**Who and why**
- For a rental firm that hires robots to machine shops. Units move between sites, stand in coolant splash and are crashed by new users.
- Product: a six-axis industrial robot arm on a floor stand, with a simple hand for parts.
- Volume: 1,500 a year. A mid-priced machine: purchase cost matters, and so does repair time.

**Performance**
- Payload 20 kg at the tool flange, hand included, with its centre up to 100 mm ahead of the flange and 80 mm off its axis.
- Reach 1,811 mm from the base axis to the wrist centre.
- Base turns at least ±150°.
- Serves a place 600 mm behind the base axis without turning the base.
- Three large joints: 150°/s, reached within 0.4 s at full load and stretch.
- Wrist: 300°/s in its first two joints and 450°/s at the flange.
- Repeatability ±0.1 mm.

**Hand**
- Holds rings of 3 kg with a 277 mm bore, 150 mm deep, from inside.
- Lifts 3 kg baskets by their wire handle.
- Pushes parts into place with 50 N without marking them.

**Fits**
- Robot foot: four M16 on a 290 mm square, 600 mm above the floor.
- Tool flange: 50 mm H7 bore, eight M4 on a 56 mm circle, 4 mm pin at radius 40 mm.
- Existing controller cabinet with six 200 V servo outputs; air at 6 bar.

**Limits**
- Complete mass at most 430 kg; robot liftable by crane off its stand.
- Stand within 600 × 600 mm of floor.
- A 30 mm bundle of tool lines reaches the flange without snagging.
- Arm IP54, wrist IP65.
- A full-speed overrun of a large joint damages only cheap, replaceable parts.

## Design

**1. What the load asks of each joint**

I put the flange 100 mm from axis 5. The load's centre is then √(200² + 80²) = 215 mm away: 20 × 9.81 × 0.215 = 42 N m on axis 5, and 16 N m on axis 6.

At full stretch the load hangs 1.86 m from axis 2 and takes 365 N m. Upper arm, elbow, forearm and wrist head (estimated at 35, 36, 15 and 4 kg, at 0.40, 0.87, 1.44 and 1.66 m) add about 720. Axis 2 must hold about 1,090 N m, and axis 3 about 370.

**2. A cranked arm that folds over its own shoulder**

The reach is 150 + 790 + √(250² + 835²) = 1,811.6 mm. The upper arm stands on one side, and its inner face steps out from 107 to 216 mm off the centre plane. Elbow motor and reducer fit beside it, and the gearbox head swings past. With the arm upright and the forearm folded back, the wrist centre lies 685 mm behind the base axis.

- A parallel linkage would bring the 6.7 kg elbow motor down to the shoulder. That saves 6.7 × 9.81 × 0.79 = 52 N m of 1,090, and its bars obstruct the fold.
- A forked upper arm is stiffer, but its second side stands where the elbow must pass.

The upper arm is ductile iron, a closed box with walls mostly 7 to 8 mm thick. Aluminium would be lighter, but with the same section it bends over twice as far.

**3. Base axis: cables in the middle, motor beside them**

A motor on the axis would force the harness into an outside loop that follows 340° of turn. I keep a 52 mm bore on the axis and stand the 2 kW motor 100 mm beside it. A 23:77 gear pair and a hollow 36.75:1 cycloidal reducer give 123:1. At 4,500 rpm that allows 219°/s; the limit is set to 195.

The stretched arm has about 182 kg m² about this axis. The 2,450 N m limit gives 13 rad/s², so 150°/s takes 0.2 s.

**4. Shoulder and elbow: reducers in line with their motors**

| Axis | Motor | Ratio | Rated / peak torque |
|---|---|---|---|
| 2 | 2 kW | 137.8:1 | 1,150 / 3,000 N m |
| 3 | 1.2 kW | 121:1 | 412 / 1,000 N m |

Holding 1,090 N m takes 7.9 of motor 2's 9.5 N m, before friction. Against gravity, (3,000 − 1,090)/156 kg m² = 12 rad/s². The reducers' own main bearings carry the links; their tilting moments are still to be set against the ratings.

**5. Forearm roll: spur gears round an open bore**

Tool lines need the centre, so axis 4 turns on a spindle with a 50 mm bore. A 400 W motor drives it through three spur stages, 78:1 in all. A fourth cycloidal reducer, with a hollow centre, would also work, but it is a costly purchase for a joint limited to 140 N m.

Spur gears have play. The spindle pair's 0.15 mm on a 69 mm radius would move a load 215 mm off axis by 0.47 mm. A second, sprung gear therefore presses on the pinion's other flanks. Six springs of about 144 N at 54 mm give 47 N m, just above the 42 N m that the load alone puts on the joint at rest. The wrist's motors and beam beside the axis add to it; once they are summed, the springs may have to be stiffer. The two earlier stages leave about 0.04°, or 0.14 mm at that radius.

The crossed roller bearing sees about 260 N m at rest. On its 100 mm roller circle that and the weight make about 5.6 kN against a 42.1 kN rating.

**6. Wrist: motors behind, gears at the side**

Motors in the wrist head would lengthen it and block the bore. Both sit under the forearm cover and drive long shafts in a side beam. Hypoid pairs of 54:1 and 40:1 turn the head and an idler bevel, which drives the hollow flange gear. Totals are 81:1 and 44:1. The user's conduit has a 36 mm bore.

The price is coupling: shaft 6 also turns 40 times for each turn of axis 5, and the controller must make up for it. That takes speed from motor 6, so its spur pair is 27:23, where axis 5 has 30:20. The 25 mm pinion passes a 26 mm hole in the motor plate. Shaft bearings of 19 mm outside leave a 2.5 mm wall beside it; 22 mm ones would leave 1 mm.

**7. What breaks in a crash**

- Axis 1: a bolt head bends a tapered steel finger. It must absorb ½ × 182 × 3.4² = 1,050 J, in an estimated 24 mm.
- Axis 2: a rubber bumper meets pads on the turret, 727 J at about 100 kN by estimate.
- Axis 3: a lug folds one of two aluminium cups, 153 J in about 10 mm.

The geared rotors' energy comes on top and must be added. Axes 4 to 6 have no hard stops and rely on the controller.

**8. The hand**

A bought air gripper, 150 N and 6 mm a jaw, spreads two padded fingers from 268 to 280 mm. A fixed hook takes basket handles, and two padded prongs push. All are 12 mm 6061-T6 plate.

**9. The stand**

With the arm upright, axis 2 at its limit loads the foot with 3,000 + (3,000/156) × 111 kg m × 0.525 = 4,100 N m. A 120 × 8 mm square tube sees about 41 MPa at the gussets' waist, or 53 MPa when bent over its corners, without counting the gussets. These run from plate to plate, so no weld ends on the tube's wall. If axis 2 hits its bumper at full speed, 100 kN × 0.189 m and the arm's recoil load the foot with about 26,000 N m for an instant. Even with the gussets counted, the waist then sees about 220 MPa, close to S235's yield.

**10. Making 1,500 a year**

- **Base, turret, upper arm:** sand-cast iron, the latter two ductile. The upper arm's closed box needs a sand core, which rules out die casting.
- **Elbow housing, forearm, wrist beam, wrist head:** sand-cast A356, with 2.5 mm of stock on machined faces.
- **Spur gears:** 16MnCr5, turned, hobbed, case-hardened and ground in the bore or on the seats.
- **Bevel gears:** straight teeth, which a mill can cut; shims close their backlash.
- **Spindle, wrist hub, tool flange:** 42CrMo4 with hardened, ground seal lands.
- **Forearm covers, coil sleeve, wire guard:** moulded ABS V0; covers and guard have draft.
- **Plates and brackets:** laser-cut, bent where needed; the stand's foot and top are plasma-cut.
- **Bought:** motors with brakes and encoders, cycloidal reducers, hypoid sets, bearings, seals, gripper.

**11. Wires**

One socket at the base takes the cabinet's cable. Loose wires rise through the base pipe so that each can twist alone. They pass outside the shoulder, run inside the upper arm and loop to the elbow. For axis 4 they lie in four loose turns round a smooth sleeve. The tool conduit slides in the forearm as the wrist bends.

**12. Assembly and service**

1. Weld and paint the stand. Mount base, cable pipe, reducer 1, turret and motor 1.
2. Add reducer 2, upper arm and motor 2.
3. Build the elbow on the bench. Warm the housing to 80 °C so that the shaft bearings slide in without load on their balls. Wind the sprung gear up one tooth and pin it; draw the pin through the oil-level hole after closing.
4. Mount the elbow, then motor 3 and the forearm.
5. Build and shim the wrist beam on the bench. Mount it, then the wrist motors and the head.
6. Wire, fill with oil and grease, fit covers and hand.

Crash parts are screwed on from outside. The encoder batteries sit in the base's rear panel.

**13. Check against the brief**

- **Payload:** not shown; work cycles to be tested. Axis 2 has only 5% over its static load, on estimated masses, so it can't hold full stretch and work hard all day. The parts must be weighed and the buyer's cycles worked out; motor 2 and its 1,225 N m reducer may have to grow.
- **Reach:** met, 1,811 mm. **Base turn:** met, ±170°. **Behind the base:** met, 685 mm.
- **Large joints:** speed limits met, 175°/s at the slowest. Lifting the stretched arm at 150°/s takes 1,090 × 2.62 = 2.9 kW from a 2 kW motor, so only in short moves. About 0.2 s to 150°/s, to be tested.
- **Wrist speed:** met, for each joint alone (360, 360 and 550°/s) and when axes 5 and 6 add up. With axis 5 at 300°/s, a 30:20 spur pair would leave only 320°/s at the flange; 27:23 leaves (36,000 × 23/27/40 − 300) × 32/30 = 498°/s. It costs about a fifth of axis 6's torque: 35 N m rated are left for the load's 16.
- **Repeatability:** to be tested. Axis 4's play alone may use ±0.07 mm. Axis 1's spur pair adds 0.12/77/36.75 × 2,010/2 = ±0.04 mm at full stretch, so all joints' play must be added up and the gears set closer if need be.
- **Hand:** to be tested. The pads press 40 mm apart in depth, so 150 N tends to tilt the ring with 6 N m; the tips must be brought level. The long finger reaches 165 mm below the hook, so a basket needs a taller handle than that; the buyer must confirm it, or the hook must move.
- **Foot:** met, four M16 on 290 mm, 600 mm up. **Flange:** met in size: 50 mm bore, eight M4 on 56 mm, 4 mm pin at 40 mm; the bore's H7 must still be specified. **Air:** met, 6 bar. **Cabinet:** six 200 V motors match; the buyer must say if it gives 29 A peaks and reads these encoders.
- **Mass:** met at about 385 kg, to be weighed. **Lifting:** to be tested. Two eye bolts lift the 250 kg robot, but sling angle and pose load them unevenly, and either may have to carry nearly everything. An M10 is good for only 230 kg in a straight pull, so both are M16, good for 700 kg in a straight pull and 500 kg at 45°. They stand on 40 mm bosses; the shoulder's is so tall that the thread ends above the bolt holes of reducer 2.
- **Floor:** met, 500 × 500 mm; the pull on its eight M20 anchors is to be worked out. **Tool lines:** a 30 mm bundle fits the 36 mm bore; free running as the wrist bends is to be tested.
- **Sealing:** to be tested. The large motors are IP65 and the small ones IP67. Connector plate and open cable pipe still need seals, and the ABS covers a soak in coolant.
- **Overrun:** axes 1 and 3 to be tested. 58 kN at 160 mm brakes axis 1 with 9,300 N m; what that does to gears and bearings must be worked out first. Missed on axis 2: bumper and screw are replaced, but arm and stand must also be inspected. A crushable metal stop must take the rubber bumper's place; its force and stroke have to be worked out so that arm, turret and stand stay well below yield, which may cost axis 2 a few degrees of turn.
- **Cost:** not costed; quotes are needed. **Repair time:** not shown; part changes must be timed.

The model that follows still has the rubber bumper, and that holds up its release.

design.py (build123d, millimetres) builds the pieces and their assembly, and ends with product, the parts list, where each made piece names the folder of its shop programs. Its other words: bodies: what moves as one, the first standing still; joins: how the copies of a body hold; joints: a tree, each at 0 in the pose drawn; stops: copies that meet at the end of a range; couples: gears, screws, belts and cables; cables: drawn only; order: each copy with the way it comes from, and how far; show: about six seconds of the product at work; stands: false if it is held, hung or bolted down; mounted: what a wall, door or bench holds; yearly: how many are made in a year; spec: the ratings, loads, sizes and flows of such a product; drives: what moves each axis; tools: tool points with their payload; harnesses: wires and cables with their ends, holds and runs, cut to length; tolerances: datums, sizes and fits that matter, by piece. Part 1 of 5:

FILE: design.py
"""Six-axis handling robot, 20 kg payload and 1811 mm reach, with its pedestal and gripper.

Each link is drawn in its own frame: x forward, y to the robot's left, z up, with the upper arm upright and the forearm level.
Round pieces are drawn about z, and sheet pieces on the face that stays flat.
"""

from math import acos, asin, atan2, cos, degrees, hypot, pi, radians, sin, sqrt, tan
from typing import NamedTuple

from build123d import *


# ---------------------------------------------------------------- axes
PEDESTAL_HEIGHT = 600
SHOULDER_X, SHOULDER_Z = 150, 525
ARM_LENGTH, ELBOW_RISE, FOREARM_LENGTH, FLANGE_X = 790, 250, 835, 100
POSE = {"J1": -93, "J2": -43.5, "J3": -68, "J4": 0, "J5": 20, "J6": 0}
RANGE = {"J1": (-170, 170), "J2": (-100, 160), "J3": (-80, 180), "J4": (-200, 200), "J5": (-140, 140), "J6": (-270, 270)}

# ---------------------------------------------------------------- shop standards
STOCK = 2.5  # on machined faces of castings
FIT, WIDE_FIT = 0.04, 0.12  # off the diameter of a spigot, and of one over 100 mm
CLOSE_FIT = 0.02  # off a small spigot or seat that centres a gear
TIGHT = 0.03  # onto the diameter of a press seat
GRIP = 0.01  # of a housing on a bearing, and of its hole on a ring dowel
CLAMP_GAP = 0.2  # stays open where screws clamp a bearing's ring, whose width may be 0.12 under size
SHIM_GAP = 0.5  # the same beside a shim, which may be picked 0.3 thinner
BREAK = 0.5  # chamfer of turned edges and seat mouths
SEAL_LEAD = (4.5, 4)  # DIN 3760: the cone that leads a lip onto its hardened, plunge-ground land starts so far under size, and is so long
SHEET, BEND_K = 3, 0.38  # sheet is bent at an inside radius of one thickness
BACKLASH = {1: 0.1, 1.5: 0.15, 2: 0.12}  # of a spur pair, by its module; it has room for the runout of hardened teeth
BEVEL_BACKLASH = 0.12  # as cut; the shims then close the hardened pair to 0.03 at its tightest place
DRILL_POINT = 140
PITCH = {3: 0.5, 4: 0.7, 5: 0.8, 6: 1, 8: 1.25, 10: 1.5, 12: 1.75, 16: 2, 20: 2.5}
CLEARANCE = {3: 3.4, 4: 4.5, 5: 5.5, 6: 6.6, 8: 9, 10: 11, 12: 13.5, 16: 18}
COUNTERBORE = {4: 8, 5: 9.5, 6: 11, 8: 14.5, 10: 17.5, 16: 34, 20: 32}
HEAD = {3: (5.5, 2.5), 4: (7, 3), 5: (8.5, 4), 6: (10, 5), 8: (13, 6), 10: (16, 8), 12: (18, 10), 16: (24, 14), 20: (30, 17)}  # ISO 4762: head, key
WAYS = {"+X": Vector(1, 0, 0), "-X": Vector(-1, 0, 0), "+Y": Vector(0, 1, 0), "-Y": Vector(0, -1, 0), "+Z": Vector(0, 0, 1), "-Z": Vector(0, 0, -1)}
STANDING = (Align.CENTER, Align.CENTER, Align.MIN)


# ---------------------------------------------------------------- places and patterns
def facing(way, at=(0, 0, 0)):
    """The plane through a point that looks along one of the six ways."""
    return Plane(at, x_dir=(0, 1, 0) if way[1] == "X" else (1, 0, 0), z_dir=WAYS[way])


def on(way, at=(0, 0, 0), turn=0):
    """A round piece's place; turns count as the angles of a bolt circle do."""
    return facing(way, at).location * Rot(0, 0, turn if way in ("+X", "-Y", "+Z") else -turn)


def polar(r, angle):
    return r * cos(radians(angle)), r * sin(radians(angle))


def spaced(count, first=0):
    return [first + k * 360 / count for k in range(count)]


def ring(axis, centre, circle, angles):
    """The points of a bolt circle about X, Y or Z."""
    plane = facing({"X": "+X", "Y": "-Y", "Z": "+Z"}[axis], centre)
    return [tuple(plane.from_local_coords(polar(circle / 2, a))) for a in angles]


def octagon(half, side):
    """Corners of a square with cut corners: half its width, and half of each straight side."""
    return [(half, -side), (half, side), (side, half), (-side, half), (-half, side), (-half, -side), (-side, -half), (side, -half)]


def both_sides(points):
    """An outline from its upper half."""
    return [*points, *[(u, -v) for u, v in reversed(points)]]


# ---------------------------------------------------------------- machined features; each is cut from the side "way"
class Hole(NamedTuple):
    way: str
    points: list  # mouths
    d: float
    depth: float
    kind: str = "drill"  # or "tap", "ream", "flat" (a flat bottom) or "hone" (H7, with a flat bottom, too deep for a boring head)
    above: float = 0  # metal that may stand over the mouth


class Seat(NamedTuple):
    way: str
    at: tuple  # middle of the floor
    d: float
    height: float
    cored: float = 0  # diameter that is open already
    fit: bool = False  # H7, with a chamfer at the mouth
    mouth: float = BREAK


class Mouth(NamedTuple):
    """The lead-in of a bore that is finished from its other end."""

    way: str
    at: tuple
    d: float
    mouth: float = BREAK


class Pockets(NamedTuple):
    """Like pockets round z."""

    way: str
    at: tuple  # middle of the floor, at angle 0
    size: tuple
    height: float
    corner: float
    angles: list


class Slot(NamedTuple):
    """With round ends, and H9 across its flanks."""

    way: str
    at: tuple  # middle of the floor
    size: tuple
    height: float
    turn: float


class Flat(NamedTuple):
    way: str
    at: tuple  # middle of the face
    size: tuple
    height: float = STOCK


class Undercut(NamedTuple):
    """The rim or far face of a flange, which a disc cutter reaches from the side."""

    way: str
    at: tuple  # middle of the face
    d: float  # where the cut ends
    rim: float
    width: float = 4


class Bolts(NamedTuple):
    """A set of socket screws, grade 12.9, set with a thread locker that also seals them; the points lie under their heads."""

    body: str
    way: str
    points: list
    m: int
    length: int
    grip: float

    def tapped(self, depth=None):
        mouths = [tuple(Vector(p) - WAYS[self.way] * self.grip) for p in self.points]
        return Hole(self.way, mouths, self.m, depth or self.length - self.grip + 2 * PITCH[self.m], "tap")

    def clear(self):
        return Hole(self.way, self.points, CLEARANCE[self.m], self.grip + 1)

    def sunk(self, depth, d=None):
        return Hole(self.way, self.points, d or COUNTERBORE[self.m], 0, "flat", depth)


def sunk_holes(top, circle, angles, m, sink, through):
    """Counterbored holes round z, from a face that looks up."""
    points = ring("Z", (0, 0, top - sink), circle, angles)
    return [Hole("+Z", points, COUNTERBORE[m], 0, "flat", sink), Hole("+Z", points, CLEARANCE[m], through - sink + 1)]


def outline(points, radius=0, plane=Plane.XY):
    with BuildSketch(plane) as sketch:
        with BuildLine():
            Polyline(*points, close=True)
        make_face()
        if radius:
            fillet(sketch.vertices(), radius)
    return sketch.sketch


def removed(cut):
    """The room that a feature takes, about z."""
    with BuildPart() as room:
        if isinstance(cut, Flat):
            with BuildSketch():
                RectangleRounded(*cut.size, 10.5)
            extrude(amount=cut.height + 0.5)
        elif isinstance(cut, Undercut):
            spin(stepped([(cut.rim + 2, 0)], [(cut.d, 0)], -cut.width, 0))
        elif isinstance(cut, Pockets):
            with BuildSketch():
                RectangleRounded(*cut.size, cut.corner)
            extrude(amount=cut.height)
        elif isinstance(cut, Slot):
            with BuildSketch():
                SlotOverall(*cut.size, rotation=cut.turn)
            extrude(amount=cut.height)
        elif isinstance(cut, Mouth):
            spin([(0, -2 * cut.mouth), (cut.d / 2 - cut.mouth, -2 * cut.mouth), (cut.d / 2 + cut.mouth, 0), (0, 0)])
        elif isinstance(cut, Seat):
            r, h = cut.d / 2, cut.height
            spin([(0, 0), (r, 0), *([(r, h - cut.mouth), (r + cut.mouth, h)] if cut.fit and cut.mouth else [(r, h)]), (0, h)])
        else:
            r, deep = cut.d / 2, cut.depth
            wall = [(0, cut.above), (r, cut.above), (r, -deep)]
            if cut.kind in ("tap", "ream"):
                r, deep = pilot(cut)[0] / 2, pilot(cut)[1]
                wall += [(r, -cut.depth), (r, -deep)]
            spin([*wall, (0, -deep - (0 if cut.kind in ("flat", "hone") else r / tan(radians(DRILL_POINT / 2))))])
    return room.part


def pilot(hole):
    """Diameter and depth that are drilled before a tap or reamer."""
    return (round(hole.d - PITCH[hole.d], 2), hole.depth + 2 * PITCH[hole.d]) if hole.kind == "tap" else (hole.d - 0.2, hole.depth + 1)


def machine(cuts):
    """Takes the features off the part in hand."""
    rooms = []
    for cut in cuts:
        room = removed(cut)
        if isinstance(cut, Pockets):
            rooms += [Rot(0, 0, a) * (facing(cut.way, cut.at) * room) for a in cut.angles]
        else:
            rooms += [facing(cut.way, p) * room for p in (cut.points if isinstance(cut, Hole) else [cut.at])]
    if rooms:
        add(rooms, mode=Mode.SUBTRACT)


# ---------------------------------------------------------------- plain features, on the part in hand
def spin(profile, mode=Mode.ADD, way="+Z", at=(0, 0, 0)):
    """Revolves (radius, height) points."""
    plane = facing(way, at)
    revolve(outline(profile, plane=Plane(at, x_dir=plane.x_dir, z_dir=-plane.y_dir)), Axis(at, WAYS[way]), mode=mode)


def rims(builder, corners):
    """The circles that these corners of a revolved section have made."""
    return [e for e in builder.edges().filter_by(GeomType.CIRCLE) if (round(e.radius, 3), round(e.arc_center.Z, 3)) in corners]


def prism(axis, points, start, end, corner=0, edge=0, ends=(0, -1), mode=Mode.ADD):
    """An outline extruded along X (in y, z), Y (in x, z) or Z (in x, y), with rounded corners and end edges."""
    along = WAYS["+" + axis]
    with BuildPart() as solid:
        extrude(outline(points, corner, facing("-Y" if axis == "Y" else "+" + axis, along * start)), end - start, dir=along)
        if edge:
            groups = solid.edges().group_by(Axis((0, 0, 0), along))
            fillet([e for k in ends for e in groups[k]], edge)
    add(solid.part, mode=mode)


def block(x, y, z, edge=0, mode=Mode.ADD):
    with BuildPart() as solid:
        with Locations((x[0], y[0], z[0])):
            Box(x[1] - x[0], y[1] - y[0], z[1] - z[0], align=Align.MIN)
        if edge:
            fillet(solid.edges(), edge)
    add(solid.part, mode=mode)


def boss(way, at, d, height, mode=Mode.ADD, draft=0):
    """A round boss; with draft, d is at its tip."""
    with Locations(facing(way, at)):
        if draft:
            Cone(d / 2 + height * tan(radians(draft)), d / 2, height, align=STANDING, mode=mode)
        else:
            Cylinder(d / 2, height, align=STANDING, mode=mode)


def stepped(outside, inside=(), start=0, edge=BREAK, sealed=()):
    """The half section of a turned piece from (diameter, up to) steps, with every outer corner chamfered.
    At the heights in "sealed", the outside has a lip seal's cone instead."""

    def stairs(steps):
        heights = [start, *[z for _, z in steps]]
        return [(d / 2, z) for (d, top), low in zip(steps, heights) for z in (low, top)]

    corners = [Vector(p) for p in stairs(outside) + stairs(inside or [(0, outside[-1][1])])[::-1]]
    profile = []
    for k, (a, b, c) in enumerate(zip([corners[-1], *corners], corners, [*corners[1:], corners[0]])):
        if edge and b.X and (b - a).cross(c - b).Z > 0 and min((b - a).length, (c - b).length) > 2 * edge:
            across, along = (SEAL_LEAD[0] / 2, SEAL_LEAD[1]) if b.Y in sealed and k < 2 * len(outside) else (edge, edge)
            profile += [b + (way.X * across, way.Y * along) for way in ((a - b).normalized(), (c - b).normalized())]
        else:
            profile.append(b)
    return [(round(p.X, 3), round(p.Y, 3)) for p in profile]


class Gear(NamedTuple):
    module: float
    teeth: int
    start: float
    end: float

    @property
    def radius(self):
        return self.module * self.teeth / 2

    @property
    def tip(self):
        return self.module * (self.teeth + 2)


def cut_teeth(gear):
    """Involute teeth, 20 degrees, with a tooth on +x."""
    base, root, out = gear.radius * cos(radians(20)), gear.radius - 1.25 * gear.module, gear.tip / 2 + 0.2
    low = max(base, root + 0.3 * gear.module)

    def flank(r, side):
        roll = acos(min(1, base / r))
        half = (pi - BACKLASH[gear.module] / gear.module) / 2 / gear.teeth - tan(roll) + roll + tan(radians(20)) - radians(20)
        return polar(r, side * degrees(half))

    edges, step = [], 360 / gear.teeth
    for a in spaced(gear.teeth):
        up, down = ([Vector(flank(r, side)).rotate(Axis.Z, a) for r in (low, (low + out) / 2, out)] for side in (-1, 1))
        floor = [Vector(root, flank(root, side)[1] + side * 0.12 * gear.module).normalized().rotate(Axis.Z, a + step * (side < 0)) * root for side in (1, -1)]
        gap = [down[0], *floor, up[0].rotate(Axis.Z, step)]
        edges += [Edge.make_three_point_arc(*up), Edge.make_line(up[2], down[2]), Edge.make_three_point_arc(*down[::-1]), *map(Edge.make_line, gap, gap[1:])]
    gaps = Face(Wire.make_circle(out + 1), [Wire(edges)])
    extrude(Pos(0, 0, gear.start) * gaps, gear.end - gear.start, dir=(0, 0, 1), mode=Mode.SUBTRACT)


def keyway(width, reach, length):
    block((0, reach), (-width / 2, width / 2), (0, length), mode=Mode.SUBTRACT)


# ---------------------------------------------------------------- sheet metal
class Blank(NamedTuple):
    """A flat pattern. Each bend is (from, to, angle): its flange lies to the right of that line; outer bends come first."""

    points: list  # or the diameter of a disc
    holes: list = ()  # (x, y, diameter)
    bends: list = ()
    windows: list = ()
    thickness: float = SHEET
    corner: float = 1


def allowance(angle):
    return radians(angle) * SHEET * (1 + BEND_K)


def setback(angle):
    """From a bend's outside corner back to its line in the flat."""
    return 2 * SHEET * tan(radians(angle / 2)) - allowance(angle) / 2


def flat_pattern(blank):
    with BuildSketch() as sketch:
        if isinstance(blank.points, list):
            add(outline(blank.points, blank.corner))
        else:
            Circle(blank.points / 2)
        for window in blank.windows:
            add(outline(window, blank.corner), mode=Mode.SUBTRACT)
        for x, y, d in blank.holes:
            with Locations((x, y)):
                Circle(d / 2, mode=Mode.SUBTRACT)
    return sketch.sketch


def folded(blank):
    with BuildPart() as sheet:
        extrude(flat_pattern(blank), blank.thickness, dir=(0, 0, 1))
        for start, end, angle in blank.bends:
            line, wide = Vector(end) - Vector(start), allowance(angle)
            out = line.normalized().cross(Vector(0, 0, 1))
            root = Vector(start) - out * wide / 2
            hinge = Axis(root + Vector(0, 0, 2 * SHEET), -line)
            add(Solid.make_box(wide, line.length + 1, SHEET, Plane(root - line.normalized() / 2, x_dir=out, z_dir=(0, 0, 1))), mode=Mode.SUBTRACT)
            fixed, flange = sheet.solids().sort_by_distance(root + line / 2)
            edge = Face(Wire.make_polygon([root, root + line, root + line + Vector(0, 0, SHEET), root + Vector(0, 0, SHEET)]))
            add(fixed.fuse(Solid.revolve(edge, angle, hinge), flange.translate(-out * wide).rotate(hinge, angle)), mode=Mode.REPLACE)
    return sheet.part


# ================================================================ sizes
# ---------------------------------------------------------------- motors and reducers
class Motor(NamedTuple):
    """The face lies on z = 0, the shaft points up, and the sockets look toward -y."""

    flange: int
    side: int  # half of a straight side of the body
    plate: int
    length: int
    spigot: tuple  # diameter, height
    circle: int
    screw: int
    shaft: tuple  # diameter, shoulder, end
    key: tuple  # width, reach from the axis
    end_screw: int
    seal: tuple  # DIN 3760, flush with the spigot; its lip faces the gears


MAIN_MOTOR = Motor(130, 27, 14, 205, (110, 5), 145, 8, (22, 7, 42), (6, 13.5), 6, (25, 40, 7))  # standard 130 mm servo face
ELBOW_MOTOR = MAIN_MOTOR._replace(length=144)
WRIST_MOTOR = Motor(58, 10, 8, 113, (40, 2.5), 63, 4, (9, 4, 24), (3, 5.7), 3, (12, 22, 5))  # IEC 60072 face FF63 with its 9 x 20 shaft
CAP_PLATE, CAP_HEIGHT, CAP_CROWN = 6, 37, 38
CAP_SCREW, CAP_SCREWS = (3, 12), ring("Z", (0, 0, 2), 122, spaced(4, 22.5)) + ring("Z", (0, 0, 7), 91, spaced(4, 45))  # the points lie under their heads
POWER_SOCKET_BACK, POWER_SOCKET_OUT = 42, 82  # from the motor's face, and from its axis
ENCODER_SOCKET_UP, ENCODER_SOCKET_OUT = 26, 52
WRIST_ENCODER_LENGTH = 22
WRIST_SOCKETS, WRIST_SOCKET_OUT, WRIST_SOCKET_ENDS = {"power": 10, "encoder": -10}, 39.5, (-91, -68)  # two sealed M12 sockets that swivel
CORNERS = spaced(4, 45)


class Reducer(NamedTuple):
    """Two-stage cycloidal reducer. Its case is bolted on at z = 0, and its carrier's face looks up."""

    flange: tuple  # diameter, thickness
    spigot: int
    back: int
    face: int
    carrier: int
    cranks: int  # radius on which the crankshafts stand
    sun: int  # pitch diameter of the input gear
    case_bolts: tuple  # circle, angles, thread
    carrier_bolts: tuple
    hollow: int = 0
    pins: int = 40

    @property
    def ratio(self):
        return 1 + self.pins * (2 * self.cranks - self.sun) / self.sun


PILLAR_HALF = 18  # degrees
PILLAR_BOLTS = [a + s for a in spaced(3, 60) for s in (-PILLAR_HALF, 0, PILLAR_HALF)]
REDUCER_1 = Reducer((245, 56), 206, -5, 58, 166, 62, 80, (226, spaced(16), 10), (124, PILLAR_BOLTS, 10), 63, 65)
REDUCER_2 = Reducer((222, 20), 182, -18, 52, 140, 42, 19, (204, spaced(16, 11.25), 8), (118, spaced(12, 15), 10))
REDUCER_3 = Reducer((160, 16), 126, -19, 30, 92, 30, 15, (145, spaced(12, 15), 6), (76, spaced(9), 10))
ECCENTRIC = 1.2
INPUT_BORE = 6.4  # only the screw's shank passes the module 1 teeth of input gears 2 and 3, which keep 5 and 3 mm of rim under their roots
O_RING_CORD, O_RING_GROOVE = 2, (2.8, 1.55)  # squeezed 22%
MAIN_MOTOR_RING, WRIST_MOTOR_RING, BASE_RING, PIPE_RING, ARM_RING = 114, 44, 148, 66, 56  # bores of the O-rings
# Gearbox plate, nose ring, motor plate, retainers, wrist hub and wrist cover are bedded in liquid gasket, which isn't drawn

# ---------------------------------------------------------------- pedestal and base
BASE_SIDE, BASE_FOOT, BASE_HEIGHT, BASE_BOLT = 343, 18, 246, 145
BASE_CONE, BASE_BLEND = [(0, 10), (200, 10), (200, 16), (179, 19), (145, 243), (0, 243)], 14
BASE_ROOM = [(0, -STOCK), (152, -STOCK), (146, 110), (128, 206), (116, 217), (28, 217), (27, BASE_HEIGHT + STOCK), (0, BASE_HEIGHT + STOCK)]
BOX_HALF, BOX_TOP, BOX_WINDOW = 106, 212, (80, 48, 182)  # the connector box at the back; window: half width, sill, lintel
BACK = -BASE_SIDE / 2
BASE_CORNERS = [(x * BASE_BOLT, y * BASE_BOLT) for x in (1, -1) for y in (1, -1)]
BASE_PAD, BASE_PAD_TOP = [(165, 165), (96, 165), (80, 140), (140, 80), (165, 96)], 23  # under each bolt
BASE_RIM, BASE_DOWEL, LOCATING_DOWEL = (182, 3), (50, 0, BASE_HEIGHT), (6, 24)  # the rim centres reducer 1 and the dowel clocks it
LOCATING_DEPTH = LOCATING_DOWEL[1] / 2 + 0.5
MARK_PAD = (136, 0, 245)  # for the zero mark of axis 1
# In an overrun of axis 1 the head of a bolt under the turret bends the tapered finger of a plate behind the base.
# It takes the loaded arm's 1050 J in 24 mm, at 32 to 58 kN, and is then replaced
STOP_X, STOP_TOOTH, STOP_FOOT, STOP_SCREWS = -150, 8, (74, 213, 244), [(-55, 228), (55, 228)]  # foot: half width, bottom, top
STOP_HALF = [(STOP_FOOT[0], STOP_FOOT[1]), (STOP_FOOT[0], STOP_FOOT[2]), (42, STOP_FOOT[2]), (32, 237), (20, 237), (14, 244), (STOP_TOOTH, 280), (STOP_TOOTH, 301)]
STOP_PLATE = Blank([*STOP_HALF, *[(-y, z) for y, z in reversed(STOP_HALF)]], thickness=20, corner=4)
STOP_PLATE_CUTS = [Hole("+Z", [(*p, STOP_PLATE.thickness) for p in STOP_SCREWS], CLEARANCE[16], STOP_PLATE.thickness + 1)]
STOP_SINK = 4  # of the bolt's head in the turret
STOP_RADIUS = STOP_PLATE.thickness / 2 - STOP_X
TOP_SIDE, TOP_THICK, COLUMN, COLUMN_WALL, COLUMN_CORNER = 374, 30, 120, 8, 16
FOOT_SIDE, FOOT_THICK, ANCHOR = 500, 30, (205, 55)  # an M20 anchor stands on each side of each gusset
COLUMN_LENGTH = PEDESTAL_HEIGHT - TOP_THICK - FOOT_THICK
PEDESTAL_TOP = Blank(both_sides([(TOP_SIDE / 2, TOP_SIDE / 2), (-TOP_SIDE / 2, TOP_SIDE / 2)]), [(0, 0, 60)], thickness=TOP_THICK, corner=8)
PEDESTAL_FOOT = Blank(both_sides([(FOOT_SIDE / 2, FOOT_SIDE / 2), (-FOOT_SIDE / 2, FOOT_SIDE / 2)]), thickness=FOOT_THICK, corner=10)
PEDESTAL_FOOT_CUTS = [Hole("+Z", [(*p, FOOT_THICK) for p in octagon(*ANCHOR)], 22, FOOT_THICK + 1)]
# Each gusset runs through a waist from plate to plate, so that no weld ends on the column's wall
GUSSET = Blank([(0, 0), (0, -COLUMN_LENGTH), (175, -COLUMN_LENGTH), (175, 12 - COLUMN_LENGTH), (18, -250), (18, -215), (95, -12), (95, 0)], thickness=20, corner=0)
PEDESTAL_TOP_CUTS = [Hole("+Z", [(*p, TOP_THICK) for p in BASE_CORNERS], 16, TOP_THICK + 4, "tap")]
PIPE_COLLAR, PIPE_RELIEF = (76, 4), 0.1  # the collar is thinner than this seat, so that reducer 1 bears on the base alone; an O-ring holds it down
PIPE_FOOT, PIPE_STEP = (PIPE_COLLAR[0] - FIT) / 2, PIPE_COLLAR[1] - PIPE_RELIEF
PIPE_LAND = (60, 110, 126)  # a seal's land: diameter, from, to
CABLE_PIPE = [(27, 0), (PIPE_FOOT - BREAK, 0), (PIPE_FOOT, BREAK), (PIPE_FOOT, PIPE_STEP), (30.5, PIPE_STEP), (30.5, PIPE_LAND[1] - 1), *[(PIPE_LAND[0] / 2, z) for z in PIPE_LAND[1:]],
              (28, 130), (27, 130), (26, 128), (26, 2)]  # its cone leads the seal on

# The connector plate, in the base's y and z
PANEL_THICK = 6
PANEL_SCREWS = [(y, z) for y in (-92, 92) for z in (38, 115, 192)]
MAIN_SOCKET, CELL_BOX, AIR_INLETS, EARTH, PANEL_TIE = (-48, 115), (44, 135), [(16, 66), (44, 66)], (-9, 140), (-12, 60)
SOCKET_SCREWS = [(u, v) for u in (-16, 16) for v in (-65, 65)]  # heavy-duty housing, size 24 B
CELL_BOX_SCREWS = [(0, -39), (0, 39)]
SOCKET_BODY, CELL_BOX_BODY = (16.5, 55), (30, 32)  # half sizes behind the plate


def around(centre, half, play=0):
    return [(centre[0] + u * (half[0] + play), centre[1] + v * (half[1] + play)) for u, v in ((1, 1), (-1, 1), (-1, -1), (1, -1))]


CONNECTOR_PLATE = Blank(around((0, 115), (100, 86)), [*[(*p, CLEARANCE[5]) for p in PANEL_SCREWS]],
                        windows=[around(MAIN_SOCKET, SOCKET_BODY, 1), around(CELL_BOX, CELL_BOX_BODY, 1)], thickness=PANEL_THICK, corner=3)

# ---------------------------------------------------------------- turret and axis 1
PLATTER_Z = BASE_HEIGHT + REDUCER_1.face
PLATTER_TOP, HUB_TOP, MOTOR_1_Z, GEAR_ROOM_TOP = 352, 369, 384, 345
PLATTER = [(28, PLATTER_Z - STOCK), (131, PLATTER_Z - STOCK), (130, 334), (119, PLATTER_TOP), (94, PLATTER_TOP), (66, HUB_TOP), (28, HUB_TOP)]
CENTRE_TEETH, PINION_1_TEETH = Gear(2, 77, 0, 14), Gear(2, 23, 34, 51)
MOTOR_1_Y = CENTRE_TEETH.radius + PINION_1_TEETH.radius
CENTRE_GEAR_Z, CENTRE_WEB, CENTRE_BOLTS = 327, 6.5, (96, spaced(6))
CENTRE_GEAR = stepped([(CENTRE_TEETH.tip, CENTRE_TEETH.end)], [(REDUCER_1.sun, CENTRE_WEB), (108, CENTRE_TEETH.end)])
CENTRE_GEAR_CUTS = [Hole("+Z", ring("Z", (0, 0, CENTRE_WEB), *CENTRE_BOLTS), CLEARANCE[5], CENTRE_WEB + 1)]
PINION_1 = stepped([(36, PINION_1_TEETH.start), (PINION_1_TEETH.tip, PINION_1_TEETH.end)], [(MAIN_MOTOR.shaft[0], PINION_1_TEETH.end)])
PINION_1_KEYWAY = (6, 13.8, PINION_1_TEETH.end)  # DIN 6885
# The centre gear stands on a ball bearing in the reducer's carrier; a second one floats in the turret
CENTRE_BEARING, CENTRE_SHOULDERS, CENTRE_FLOAT = (70, 90, 10), (76, 84), 0.3
PIPE_SEAL, PIPE_SEAL_TOP = (PIPE_LAND[0], 80, 8), 365
DRUM_D, REDUCER_2_Y, MOTOR_2_Y, HOOD_Y = 226, -85, -10, 28
FRONT_STOP_X, STOP_PAD_Y = 195, -98  # the pads that the bumper of axis 2 meets
CHEEK = [(36, 340), (118, 312), (FRONT_STOP_X - 2, 312), (FRONT_STOP_X - 2, 376), (246, 470), (150, 525), (40, 520)]
STOP_WEB = [(-8, 340), (50, 340), (50, 515), (42, 515), (-8, 440)]  # runs from the rear pad's post out into the drum
CHEEK_POCKET, POCKET_FLOOR = [(72, 384), (150, 376), (176, 412), (72, 432)], -44
NOSE = [(104, -44), (192, -44), (192, 34), (116, 40)]  # carries the stop bolt of axis 1
EYES, EYE_BOSS = [(-156, 0, PLATTER_TOP + 10), (208, -55, 652)], 40  # either may have to carry the whole robot; the second's thread ends above the bolt holes of reducer 2
DRUM_PAD = (152, -55, 643)
SIDE_PADS = [(-56, 128, 322), (60, 128, 320)]  # for the optional motor cover
GREASE_1, GREASE_2 = (18, 146, 334), (SHOULDER_X + 117, -56, SHOULDER_Z)
GREASE_OUTLET = (0, -55, HUB_TOP - 2)
TURRET_BOLTS = [a for a in REDUCER_1.case_bolts[1] if 0 < a <= 45 or 135 <= a < 300]  # none under the cheek, or in the grease under the motor
COVER_BACK, COVER_Y, COVER_Z = -86, (-57, 24), (388, 476, 550)  # the cable cover: foot, knee, top
COVER_LEAN = 14

# ---------------------------------------------------------------- upper arm
ARM_HUBS = (128, 90)
ARM_WAIST = [(76, 205), (71, 640)]  # half width, height
ARM_FACES = (-107, -216)  # inner faces at shoulder and elbow
ARM_BACKS = (-178, -248)
ARM_SIDE = [(ARM_FACES[0], -160), (ARM_FACES[0], 170), (-182, 672), (ARM_FACES[1], 704), (ARM_FACES[1], 920), (ARM_BACKS[1], 920), (ARM_BACKS[1], 772), (-293, 688), (-237, 205), (ARM_BACKS[0], 50), (ARM_BACKS[0], -160)]
ARM_ROOM_SIDE = [(-130, 128), (-130, 272), (-188, 664), (-220, 696), (-274, 696), (-285, 684), (-229, 206), (-198, 128)]  # the inner wall is thick under the bumper
ARM_WALL, ARM_EDGE = 7, 13
REDUCER_3_Y, MOTOR_3_Y = -198, -122
ARM_SEATS = (REDUCER_2_Y - REDUCER_2.face, REDUCER_3_Y - REDUCER_3.face)
ARM_WELL = -155
ARM_VENTS, ARM_VENT_FACE = [(0, ARM_WELL, 0), (0, ARM_BACKS[1] + STOCK, ARM_LENGTH)], 18  # grease outlets, spot-faced for their plugs' collars
WINDOW_FLOORS = (-176, -258)  # of the cable windows
ARM_EARTH = (19, WINDOW_FLOORS[0], 100)
ARM_PLUGS = [(0, -124, 262), (0, -149, 430), (0, -174, 598)]
PLUG_HOLE, PLUG_HEAD = 32, 38
BUMPER_AT, SPARE_STOP = (-16, -104, 188), (42, -104, 194)
BUMPER_SIZE, BUMPER_PAD = (50, 26), ((6, 192), (53, 32))  # pad: middle and half sizes
BUMPER_FLOOR = 10  # of its steel core, under the screw's head
OVERRUN = 3  # degrees past the range of axis 2 to its stops
STOP_LUG = (24, 665, 704, -176)  # of axis 3: half width, bottom, top, face
CABLE_WINDOWS = [((-32, 32), (-260, WINDOW_FLOORS[0]), (40, 185)), ((-32, 32), (-320, WINDOW_FLOORS[1]), (660, 780))]

# ---------------------------------------------------------------- elbow housing and axis 4
GEARBOX_X, GEARBOX_FLOOR, MOTOR_4_X, NOSE_X, PLATE_THICK = 66, 128, 140, 178, 15
HEAD_HALF, HEAD_SIDE, COLUMN_HALF = 85, 36, 53
SPINDLE_TEETH, TAKE_UP_TEETH, LAST_TEETH = Gear(1.5, 92, 16, 28), Gear(1.5, 92, 0, 8), Gear(1.5, 17, 9.5, 32)
WHEEL_TEETH, FIRST_TEETH, PINION_TEETH = Gear(1, 72, 0, 10), Gear(1, 18, 30, 44), Gear(1, 20, 12, 26)
LAST_Z = ELBOW_RISE - SPINDLE_TEETH.radius - LAST_TEETH.radius
FIRST_Z = LAST_Z - WHEEL_TEETH.radius - FIRST_TEETH.radius
MOTOR_4_Z = FIRST_Z - WHEEL_TEETH.radius - PINION_TEETH.radius
GEARBOX_HALF = [(34, 44), (COLUMN_HALF, 78), (COLUMN_HALF, 182), (HEAD_HALF, ELBOW_RISE - HEAD_SIDE), (HEAD_HALF, ELBOW_RISE + HEAD_SIDE), (HEAD_SIDE, ELBOW_RISE + HEAD_HALF)]
GEARBOX = [*GEARBOX_HALF, *[(-y, z) for y, z in reversed(GEARBOX_HALF)]]
PLATE_HALF = [(28, 59), *GEARBOX_HALF[1:]]
GEARBOX_CORNER = 10
GEARBOX_PLATE = Blank([*PLATE_HALF, *[(-y, z) for y, z in reversed(PLATE_HALF)]], thickness=PLATE_THICK, corner=GEARBOX_CORNER)
GEARBOX_SCREWS = [(s * y, z) for s in (1, -1) for y, z in ((32, 75), (46.5, 156), (77, 218), (77, 282), (32, 327))]
PLATE_SINK = 6
SPRING_RADIUS, SETTING_ANGLE = 54, 240  # of the take-up gear's springs and setting pin
GEARBOX_DOWELS = [(46.5, 115), (-79, ELBOW_RISE)]  # the plate has a hole for the first, and for the second a slot that points at it
DOWEL_SLOT, DOWEL_SLOT_TURN = (8, LOCATING_DOWEL[0]), degrees(atan2(GEARBOX_DOWELS[1][1] - GEARBOX_DOWELS[0][1], GEARBOX_DOWELS[1][0] - GEARBOX_DOWELS[0][0]))
GEARBOX_PLUGS = [(0, 72), tuple(Vector(0, ELBOW_RISE) + polar(SPRING_RADIUS, SETTING_ANGLE))[:2]]  # drain and oil level
SEAT_PAD = (20, 143)  # backs both shafts' seats with a wall of 6.5: half width, face
SHELF_Z, SHELF_Y = 136, -59  # its edge leaves the cutter a way to the gearbox face
SHELF_RELIEF = 22  # radius on which that edge runs into the neck
SHELF_BOSSES = [(x, SHELF_Y + 3, SHELF_Z - 8) for x in (-34, 16)]
HOOD = [(84, -40), (84, SHELF_Z), (-48, SHELF_Z), (-98, 82), (-102, -42), (-62, -76), (44, -76)]
HOOD_ROOM = [(72, -90), (72, SHELF_Z - 16), (-42, SHELF_Z - 16), (-86, 74), (-90, -90)]
HOOD_SIDE = [(-172, -80), (-138, -80), (-72, 80), (-72, SHELF_Z + 8), (-150, SHELF_Z + 8), (-172, 70)]  # in y and z
# The neck is a closed box from the reducer's drum to the gearbox, cored through a window underneath
NECK_FACE, NECK_BOTTOM, NECK_WALL, NECK_WINDOW = 112, 44, 14, (102, -88, 28)
NECK = [(72, -172), (NECK_FACE, -172), (NECK_FACE, -122), (MOTOR_4_X - 2, -72), (MOTOR_4_X - 2, -30), (72, -30)]
NECK_ROOM = [(84, -141), (NECK_FACE - NECK_WALL, -141), (NECK_FACE - NECK_WALL, -120), (GEARBOX_FLOOR, -70), (GEARBOX_FLOOR, -COLUMN_HALF), (84, -COLUMN_HALF)]
GREASE_3 = (0, -154, -86)
# In an overrun of axis 3 the arm's lug folds one of two aluminium cups on a block beside the drum.
# A cup takes the loaded forearm's 153 J in 10 mm, at about 16 kN, and is then replaced
CUP_D, CUP_LENGTH, CUP_WALL, CUP_FLOOR, CUP_Y = 18, 26, 2, 3, -185
CUP_SEATS = {"-Z": (100, CUP_Y, 38), "-X": (54, CUP_Y, 94)}
CRUSH_CUP = stepped([(CUP_D, CUP_LENGTH)])
CRUSH_CUP_CUTS = [Hole("+Z", [(0, 0, CUP_LENGTH)], CUP_D - 2 * CUP_WALL, CUP_LENGTH - CUP_FLOOR, "flat"), Hole("+Z", [(0, 0, CUP_LENGTH)], CLEARANCE[5], CUP_LENGTH + 2)]
STOP_BLOCK = [(54, 38), (109.5, 38), (109.5, 52), (69, 101), (54, 103.5)]
SIDE_Y, LEDGE_X, LEDGE_RIB = 86, 194, 10  # the machined pads on the left, and the ledge under the forearm with its ribs
OIL_PLUG, SPARE_HOLES = (154, 82, 281), [(124, SIDE_Y + 3, 272), (124, SIDE_Y + 3, 222)]
SENSOR_POSTS, POST_LENGTH = [(145, 213), (207, 156)], 45
SHAFT_BEARING, SPINDLE_BEARING, SPINDLE_SEAL = (10, 26, 8), (80, 120, 16), (90, 110, 12)
LAST_BEARING = (15, 35, 11)  # beside the last pinion: 1.9 kN at the torque limit, half its static rating
SHAFT_X = GEARBOX_X - SHAFT_BEARING[2]
SHAFT_SPAN = GEARBOX_FLOOR - SHAFT_X
WHEEL_BORE, WHEEL_LENGTH, KEY = 14, 16, (5, 14, 3)  # key: width, length, depth in the shaft; DIN 6885


def dowel_holes(way, z, pattern, play=0):
    return Hole(way, ring("Z", (0, 0, z), *pattern), RING_DOWEL[0] + play, RING_DOWEL[1] / 2 + 0.5, "ream")


def pinion_shaft(teeth, rear, shoulder):
    bore, _, width = SHAFT_BEARING
    return stepped([(rear[0], width), (shoulder, teeth.start), (teeth.tip, teeth.end), (WHEEL_BORE + TIGHT, teeth.end + WHEEL_LENGTH), (12.6, SHAFT_SPAN), (bore, SHAFT_SPAN + width - 0.5)], start=width - rear[2] + 0.5)


FIRST_SHAFT, LAST_SHAFT = pinion_shaft(FIRST_TEETH, SHAFT_BEARING, 12.6), pinion_shaft(LAST_TEETH, LAST_BEARING, 19.5)
WHEEL = stepped([(WHEEL_TEETH.tip, WHEEL_TEETH.end), (26, WHEEL_LENGTH)], [(WHEEL_BORE, WHEEL_LENGTH)])
WHEEL_KEYWAY = (KEY[0], 9.3, WHEEL_LENGTH)
PINION = stepped([(16, PINION_TEETH.start), (PINION_TEETH.tip, PINION_TEETH.end)], [(WRIST_MOTOR.shaft[0], PINION_TEETH.end)])
PINION_KEYWAY = (3, 5.9, PINION_TEETH.end)
BORE = 50  # clear through spindle, forearm and flange
SPINDLE_GEAR_X, SPINDLE_BEARING_X, FOREARM_X = 104, 160, 207
TAIL_X, SPINDLE_SHOULDER = GEARBOX_X - PLATE_THICK - 2, SPINDLE_BEARING_X + SPINDLE_BEARING[2]
SPINDLE_BOLTS, FOREARM_BOLTS = (70, spaced(8)), (88, spaced(8))
# Each output gear of axes 4 to 6 is clamped on degreased faces, by M5 at 8 N m or M4 at 4.5 N m, and four dowels clock it and take an overload.
# They are pressed into spindle, wrist hub and flange gear; spindle gear, outer hypoid ring and tool flange slide over them
RING_DOWEL, SPINDLE_DOWELS = (4, 14), (SPINDLE_BOLTS[0], [*spaced(2, 22.5), *spaced(2, -22.5)])
DOWEL_PLAY = 0.05  # onto the diameter of the holes that slide
FOREARM_FLANGE, FOREARM_PILOT, SPINDLE_TAIL = 100, 60, 60
SPINDLE = stepped([(SPINDLE_TAIL - FIT, SPINDLE_GEAR_X + CLAMP_GAP), (SPINDLE_BEARING[0], SPINDLE_SHOULDER), (SPINDLE_SEAL[0], 195), (FOREARM_FLANGE, FOREARM_X), (FOREARM_PILOT - FIT, FOREARM_X + 3)], [(BORE, FOREARM_X + 3)],
                  start=TAIL_X, sealed=(TAIL_X, SPINDLE_SHOULDER))
SPINDLE_LANDS = (SPINDLE_SEAL[0], 53, 192)  # the tail's and the nose's, hardened in one scan
# The take-up gear turns freely on a journal of the spindle gear, under a keeper. Six springs, each half in a pocket of either gear, press it
# against the pinion's other flanks with 47 N m, so it follows runout and wear; it is drawn as one body with the forearm
# The pair is wound up by one tooth on the bench and pinned; the pin is drawn through the level plug's hole once the gearbox plate is on.
TAKE_UP = degrees(BACKLASH[SPINDLE_TEETH.module] / SPINDLE_TEETH.radius)
JOURNAL, JOURNAL_LENGTH, SETTING_PIN = 80, 3, 6
TAKE_UP_FLOAT = 0.4  # under the keeper, between faces that stay as hardened
JOURNAL_END = SPINDLE_TEETH.end + JOURNAL_LENGTH
SPRING_D, SPRING_WIRE, SPRING_COILS, SPRING_FREE, SPRING_FITTED, SPRING_ANGLES = 9, 1.6, 4, 17, 13.5, spaced(6, 30)
POCKET_LENGTH, POCKET_DEPTH, POCKET_CORNER = SPRING_FREE + 0.5, SPRING_D / 2 + 0.1, 2.5
POCKET_SHIFT = (POCKET_LENGTH - SPRING_FITTED) / 2


def spring_pockets(way, face, shift, thick):
    """The pockets in one gear, whose corners centre the springs, and the hole of the setting pin."""
    return [Pockets(way, (SPRING_RADIUS, shift, face - WAYS[way].Z * POCKET_DEPTH), (SPRING_D + 2 * POCKET_CORNER, POCKET_LENGTH), POCKET_DEPTH, POCKET_CORNER, SPRING_ANGLES),
            Hole(way, [(*polar(SPRING_RADIUS, -SETTING_ANGLE), face)], SETTING_PIN, thick + 1)]


SPINDLE_GEAR = stepped([(86, SPINDLE_TEETH.start), (SPINDLE_TEETH.tip, SPINDLE_TEETH.end), (JOURNAL - FIT, JOURNAL_END)], [(SPINDLE_TAIL, JOURNAL_END)])
SPINDLE_GEAR_CUTS = [Hole("-Z", ring("Z", (0, 0, 0), *SPINDLE_BOLTS), CLEARANCE[5], JOURNAL_END + 1), dowel_holes("-Z", 0, SPINDLE_DOWELS, DOWEL_PLAY)]
SPINDLE_GEAR_POCKETS = spring_pockets("+Z", SPINDLE_TEETH.end, -POCKET_SHIFT, SPINDLE_TEETH.end - SPINDLE_TEETH.start)
TAKE_UP_GEAR = stepped([(TAKE_UP_TEETH.tip, TAKE_UP_TEETH.end)], [(JOURNAL, JOURNAL_LENGTH - TAKE_UP_FLOAT), (88, TAKE_UP_TEETH.end)])
TAKE_UP_POCKETS = spring_pockets("-Z", 0, POCKET_SHIFT + radians(TAKE_UP) * SPRING_RADIUS, TAKE_UP_TEETH.end)
KEEPER = Blank(86, [(0, 0, SPINDLE_TAIL + 0.3), *[(*polar(SPINDLE_BOLTS[0] / 2, a), CLEARANCE[5]) for a in SPINDLE_BOLTS[1]]], thickness=2)
WAVE_WASHER, LAST_WAVE_WASHER = (21.4, 25.6, 0.3, 1.4), (29, 34.6, 0.4, 1.7)  # each preloads the bearings of a gear shaft: bore, outside, sheet, fitted height
SLEEVE_LENGTH = SPINDLE_BEARING_X - SPINDLE_GEAR_X
SPINDLE_SLEEVE = stepped([(89, SLEEVE_LENGTH)], [(80.2, SLEEVE_LENGTH)])
SPINDLE_CUTS = [Hole("+Z", ring("Z", (0, 0, FOREARM_X), *FOREARM_BOLTS), 6, 8.5, "tap"), Hole("-Z", ring("Z", (0, 0, SPINDLE_GEAR_X + CLAMP_GAP), *SPINDLE_BOLTS), 5, 13.5, "tap"),
                dowel_holes("-Z", SPINDLE_GEAR_X + CLAMP_GAP, SPINDLE_DOWELS)]
NOSE_BOLTS, NOSE_FACE, SKIRT = (132, spaced(16, 11.25)), 16, 30  # the screws clamp the split outer ring of the spindle's bearing
NOSE_RING = [(52, -2), (59.5, -2), (60 - WIDE_FIT / 2, -1.5), (60 - WIDE_FIT / 2, 0), (73, 0), (73, SKIRT - 2), (72, SKIRT), (70.5, SKIRT), (70.5, NOSE_FACE), (55.5, NOSE_FACE), (55, NOSE_FACE - 1), (55, 4), (52, 4)]
NOSE_NOTCH = Flat("+Z", (62, -46, NOSE_FACE), (40, 52), SKIRT - NOSE_FACE)  # lets the wrist's wires through the skirt
# A guard on the nose ring stands still over the turning flanges and their bolts; the wrist's wires lie on it, tied to a lug at its foot and to its rim
GUARD_X, GUARD_BORE, GUARD_FLANGE, GUARD_LENGTH, GUARD_WALL, GUARD_BOLTS = NOSE_X + NOSE_FACE, FOREARM_FLANGE + 2, 135, 48, 2, (125, [45, 135, 270])
GUARD_LUG = (64, 14, 13)  # radius, width, height
GUARD_TIES = [Hole("+X", [(GUARD_LUG[0] + 1.5, 0, 5)], 5, 4), Hole("+Y", [(0, GUARD_BORE / 2 + GUARD_WALL + 0.5, GUARD_LENGTH - 9.5)], 5, 4)]

# ---------------------------------------------------------------- forearm and wrist
WRIST_MOTOR_X, BEAM_X, BEAM_FLANGE_X = 580, 600, 620
TUBE, CONDUIT_GUIDE = (70, 52), 44
BEAM_Y = (-131, -65)  # outer and inner face; the head passes the cast inner face by 3
BEAM_HALF, BEAM_END = 66, 72
SHAFT_Y, HYPOID_OFFSETS, WRIST_MOTOR_Z = -104, (28, -20), (32, -32)  # of axes 5 and 6; each offset is 0.3 of its ring's diameter
DRIVE_AXES = [(SHAFT_Y, z) for z in HYPOID_OFFSETS]
DRIVE_TEETH = Gear(1, 30, 0, 8)
DRIVE_6_TEETH, PINION_6_TEETH = Gear(1, 27, 0, 8), Gear(1, 23, 12, 26)  # a faster pair on the same centres, as axis 5 takes some of motor 6's speed
DRIVE_CENTRES = DRIVE_TEETH.radius + PINION_TEETH.radius
WRIST_TOWARD = [degrees(asin((z - offset) / DRIVE_CENTRES)) for z, offset in zip(WRIST_MOTOR_Z, HYPOID_OFFSETS)]  # from each drive shaft to its motor
FRONT_FLANGE = [(65, 22), (20, 68), (-47, 68)]
MOTOR_PLATE = Blank(both_sides([*FRONT_FLANGE[:2], (-111, 68), (BEAM_Y[0], 48)]), [(0, 0, CONDUIT_GUIDE - 4)], thickness=BEAM_X - WRIST_MOTOR_X, corner=6)
BEAM_FLANGE = both_sides([(-30, 14), (0, 34), (0, 68), (-111, 68), (BEAM_Y[0], 48)])
BEAM_ROOM = [(-71, 51), (-113, 51), (-126, 38), (-126, -30), (-113, -43), (-71, -43)]
DOWELS, DOWEL = [(-30, 56), (-30, -56)], (6, 40)  # they enter the beam before the tail bearings enter the motor plate
COVER_X, COVER_HALF, COVER_SEAM, COVER_WALL, COVER_DRAFT = (210, 598), 74, -15, 3, 0.01
COVER_SCREW_X, COVER_SCREW_OFF = (497, 562), 14
COVER_PAD = COVER_HALF - COVER_WALL - 22 * COVER_DRAFT
COVER_TOP = COVER_HALF - 10 * COVER_DRAFT

# The wrist's wires coil round a smooth sleeve in two halves, which also keeps them off the forearm's bolts
COIL_SEAT = TUBE[0] / 2 + 0.2
COIL_SLEEVE, COIL_SLEEVE_WALL, COIL_SLEEVE_SCREW = [(47, 227), (COIL_SEAT, 243), (COIL_SEAT, 362)], 2, 354
# Each hypoid pinion runs in two angular contact bearings, back to back. Its lock nut preloads them across a matched pair of spacers,
# and the clamp plate holds their outer rings in the beam through a thrust ring. A shim sets the mesh, and the two thrust rings are lapped level
DRIVE_BEARING, TAIL_BEARING, SHIM, SPACER_LENGTH, LOCK_NUT = (17, 40, 12), (10, 19, 5), (32, 40, 0.5), 20, (28, 5)
PINION_STOP, PINION_PAIR, PINION_THREAD = FOREARM_LENGTH - 63, 2 * DRIVE_BEARING[2] + SPACER_LENGTH, 7  # the front of the bearings, their length, and the thread behind them
INNER_SPACER = stepped([(23, SPACER_LENGTH)], [(DRIVE_BEARING[0] + 0.1, SPACER_LENGTH)])
THRUST_LENGTH = 5
OUTER_SPACER, THRUST_RING = (stepped([(DRIVE_BEARING[1] - 0.1, length)], [(33, length)]) for length in (SPACER_LENGTH, THRUST_LENGTH))
BULKHEAD_X, CLAMP_SCREWS = 725, [(-117, 4), (-84, 4), (-80, 42), (-80, -34)]
CLAMP_PLATE = Blank([(-74, 48), (-112, 48), (-123.5, 36.5), (-123.5, -28.5), (-112, -40), (-74, -40)], [*[(*p, 33) for p in DRIVE_AXES], *[(*p, CLEARANCE[4]) for p in CLAMP_SCREWS]], thickness=6, corner=5)
CLAMP_X = PINION_STOP - PINION_PAIR - THRUST_LENGTH - CLAMP_PLATE.thickness
DRIVE_START, TAIL_FLOAT = BEAM_X - TAIL_BEARING[2], 0.5
DRIVE_LENGTH = PINION_STOP - PINION_PAIR - PINION_THREAD - DRIVE_START
DRIVE_WHEEL_AT, DRIVE_WHEEL_LENGTH, CROSS_PIN = 7, 18, (3, 16)  # spring pins, which hold themselves in drilled holes and carry torque only
DRIVE_WHEEL_BORE, DRIVE_PINS = 12, (DRIVE_WHEEL_AT + 13, DRIVE_LENGTH - 12)
DRIVE_SHAFT = stepped([(TAIL_BEARING[0], TAIL_BEARING[2]), (DRIVE_WHEEL_BORE - CLOSE_FIT, DRIVE_WHEEL_AT + DRIVE_WHEEL_LENGTH), (16, DRIVE_LENGTH - 2), (13.5, DRIVE_LENGTH)], start=0.5)
DRIVE_SOCKET = Hole("+Z", [(0, 0, DRIVE_LENGTH)], 10, 23, "ream")
DRIVE_SHAFT_CUTS = [Hole("+X", [(8, 0, z) for z in DRIVE_PINS], CROSS_PIN[0], 17)]
DRIVE_WHEEL = stepped([(DRIVE_TEETH.tip, DRIVE_TEETH.end), (18, DRIVE_WHEEL_LENGTH)], [(DRIVE_WHEEL_BORE, DRIVE_WHEEL_LENGTH)])
WHEEL_6 = stepped([(DRIVE_6_TEETH.tip, DRIVE_6_TEETH.end), (18, DRIVE_WHEEL_LENGTH)], [(DRIVE_WHEEL_BORE, DRIVE_WHEEL_LENGTH)])
PINION_6 = stepped([(16, PINION_6_TEETH.start), (PINION_6_TEETH.tip, PINION_6_TEETH.end)], [(WRIST_MOTOR.shaft[0], PINION_6_TEETH.end)])
DRIVE_WHEEL_CUTS = [Hole("+X", [(9, 0, DRIVE_PINS[0] - DRIVE_WHEEL_AT)], CROSS_PIN[0], 19)]
WRIST_BEARING, WRIST_SEAL, SLEEVE_SEAL, IDLER_BEARING = (70, 100, 13), (80, 95, 8), (55, 68, 8), (25, 42, 12)
IDLER_SHIM, RING_SHIM = (25, 35, 0.5), (70, 80, 0.5)  # picked at assembly, to set each gear along its axis
HEAD_D, DISC_D, SHOULDER_BORE, BEVEL_ROOM = 124, 132, 95, 103
RETAINER_THICK, RETAINER_SPIGOT, RETAINER_BOLTS = 10, 1.5, (112, spaced(6, 30))
RETAINER = stepped([(WRIST_BEARING[1] - FIT, 0), (HEAD_D, RETAINER_THICK)], [(88, 2), (WRIST_SEAL[1], RETAINER_THICK)], start=-RETAINER_SPIGOT)
RETAINER_CUTS = sunk_holes(RETAINER_THICK, *RETAINER_BOLTS, 4, 5, RETAINER_THICK)
HEAD_Y, DISC_TOP, RETAINER_5_Y, WRIST_COVER_Y = -55, -26, -73, -123
BEARING_5_Y = RETAINER_5_Y - RETAINER_SPIGOT
HUB_5_LENGTH, HEAD_BOLTS, RING_5_BOLTS, RING_6_BOLTS = 29.5, (117, [70, 110, 150, 210, 250, 290]), (57, spaced(8)), (15, spaced(4))
RING_5_DOWELS, RING_5_PLAY = (RING_5_BOLTS[0], spaced(4, 22.5)), 0.1  # the hypoid ring comes hardened, and its holes need more play
# The idler's taper roller bearings stand back to back on a shoulder of the hub; the spacer between their cones is lapped to give the preload
IDLER_GAP = 5
IDLER_SPACER = stepped([(30, IDLER_GAP)], [(IDLER_BEARING[0] + 0.1, IDLER_GAP)])
WRIST_HUB = stepped([(BEVEL_ROOM - WIDE_FIT, 0), (DISC_D, 7), (80, HEAD_Y - BEARING_5_Y), (70, HUB_5_LENGTH)],
                    [(96, 0), (IDLER_BEARING[1] - GRIP, IDLER_BEARING[2]), (37, IDLER_BEARING[2] + IDLER_GAP), (IDLER_BEARING[1] - GRIP, HUB_5_LENGTH)], start=-2.5, sealed=(HEAD_Y - BEARING_5_Y,))
HUB_LAND, FLANGE_LAND = (WRIST_SEAL[0], 9, 16), (WRIST_SEAL[0], 78, 85)
WRIST_HUB_CUTS = [Hole("+Z", ring("Z", (0, 0, HUB_5_LENGTH), *RING_5_BOLTS), 4, 9.5, "tap"), dowel_holes("+Z", HUB_5_LENGTH, RING_5_DOWELS), Hole("+Z", ring("Z", (0, 0, 7), *HEAD_BOLTS), 5, 9, "tap")]
WRIST_COVER = stepped([(100 - FIT, 0), (HEAD_D - 2, 8)], start=-2)
WRIST_COVER_CUTS = [*sunk_holes(8, *RETAINER_BOLTS, 4, 4, 8), Hole("+Z", [(0, 0, 8)], 10, 13.5, "tap")]
BEAM_PLUG, HEAD_PLUG = (650, BEAM_Y[0] - 3, 4), (50, 0, 60)  # with the plug in the wrist cover they fill, vent and drain the wrist's three gear rooms
HEAD_X, RETAINER_6_X, BEARING_6_X, FLANGE_JOINT = 29, 75.5, 61, 70
FLANGE_BOLTS, FLANGE_DOWELS, TOOL_PIN = (60, spaced(8, 22.5)), (60, CORNERS), (80, [90])  # a 4 H7 pin hole clocks the tool
COLLAR_SCREWS, MARK_SCREWS, MARK_X, MARK_Y = [polar(39, a) for a in (-42, -15, 15, 42)], (-13, 13), HEAD_X + 12, HEAD_D / 2 + 1
CONDUIT_D, CONDUIT_BORE, CONDUIT_BEAD = 42, 36, (46, 3)  # its cuff has a bead on each side of the collar, and lines the turning bore of the flange
CONDUIT_LENGTH, CUFF_END = 620, FLANGE_X - 5  # at 140 degrees of axis 5 it bends on two diameters, and 110 of it are still in the forearm
HEAD_BOSS, HEAD_BOSS_Y = [(11, 42), (42, 42), (42, 63), (11, 63)], -3  # round each of the head's two front screws
CONDUIT_COLLAR = Blank(both_sides([(46, 14), (32, 33), (-10, 33), (-24.5, 16)]), [(0, 0, CONDUIT_D), *[(*p, CLEARANCE[4]) for p in COLLAR_SCREWS]], thickness=5, corner=8)
MARK_PLATE = Blank(around((MARK_X, 0), (5, 18)), [(MARK_X, z, CLEARANCE[3]) for z in MARK_SCREWS], corner=2)
TOOL_BOLTS = (56, spaced(8))
TOOL_FLANGE = stepped([(70 - FIT, BEARING_6_X + WRIST_BEARING[2]), (80, 86.5), (102, FLANGE_X)], [(BORE, FLANGE_X)], start=FLANGE_JOINT + SHIM_GAP, sealed=(BEARING_6_X + WRIST_BEARING[2],))
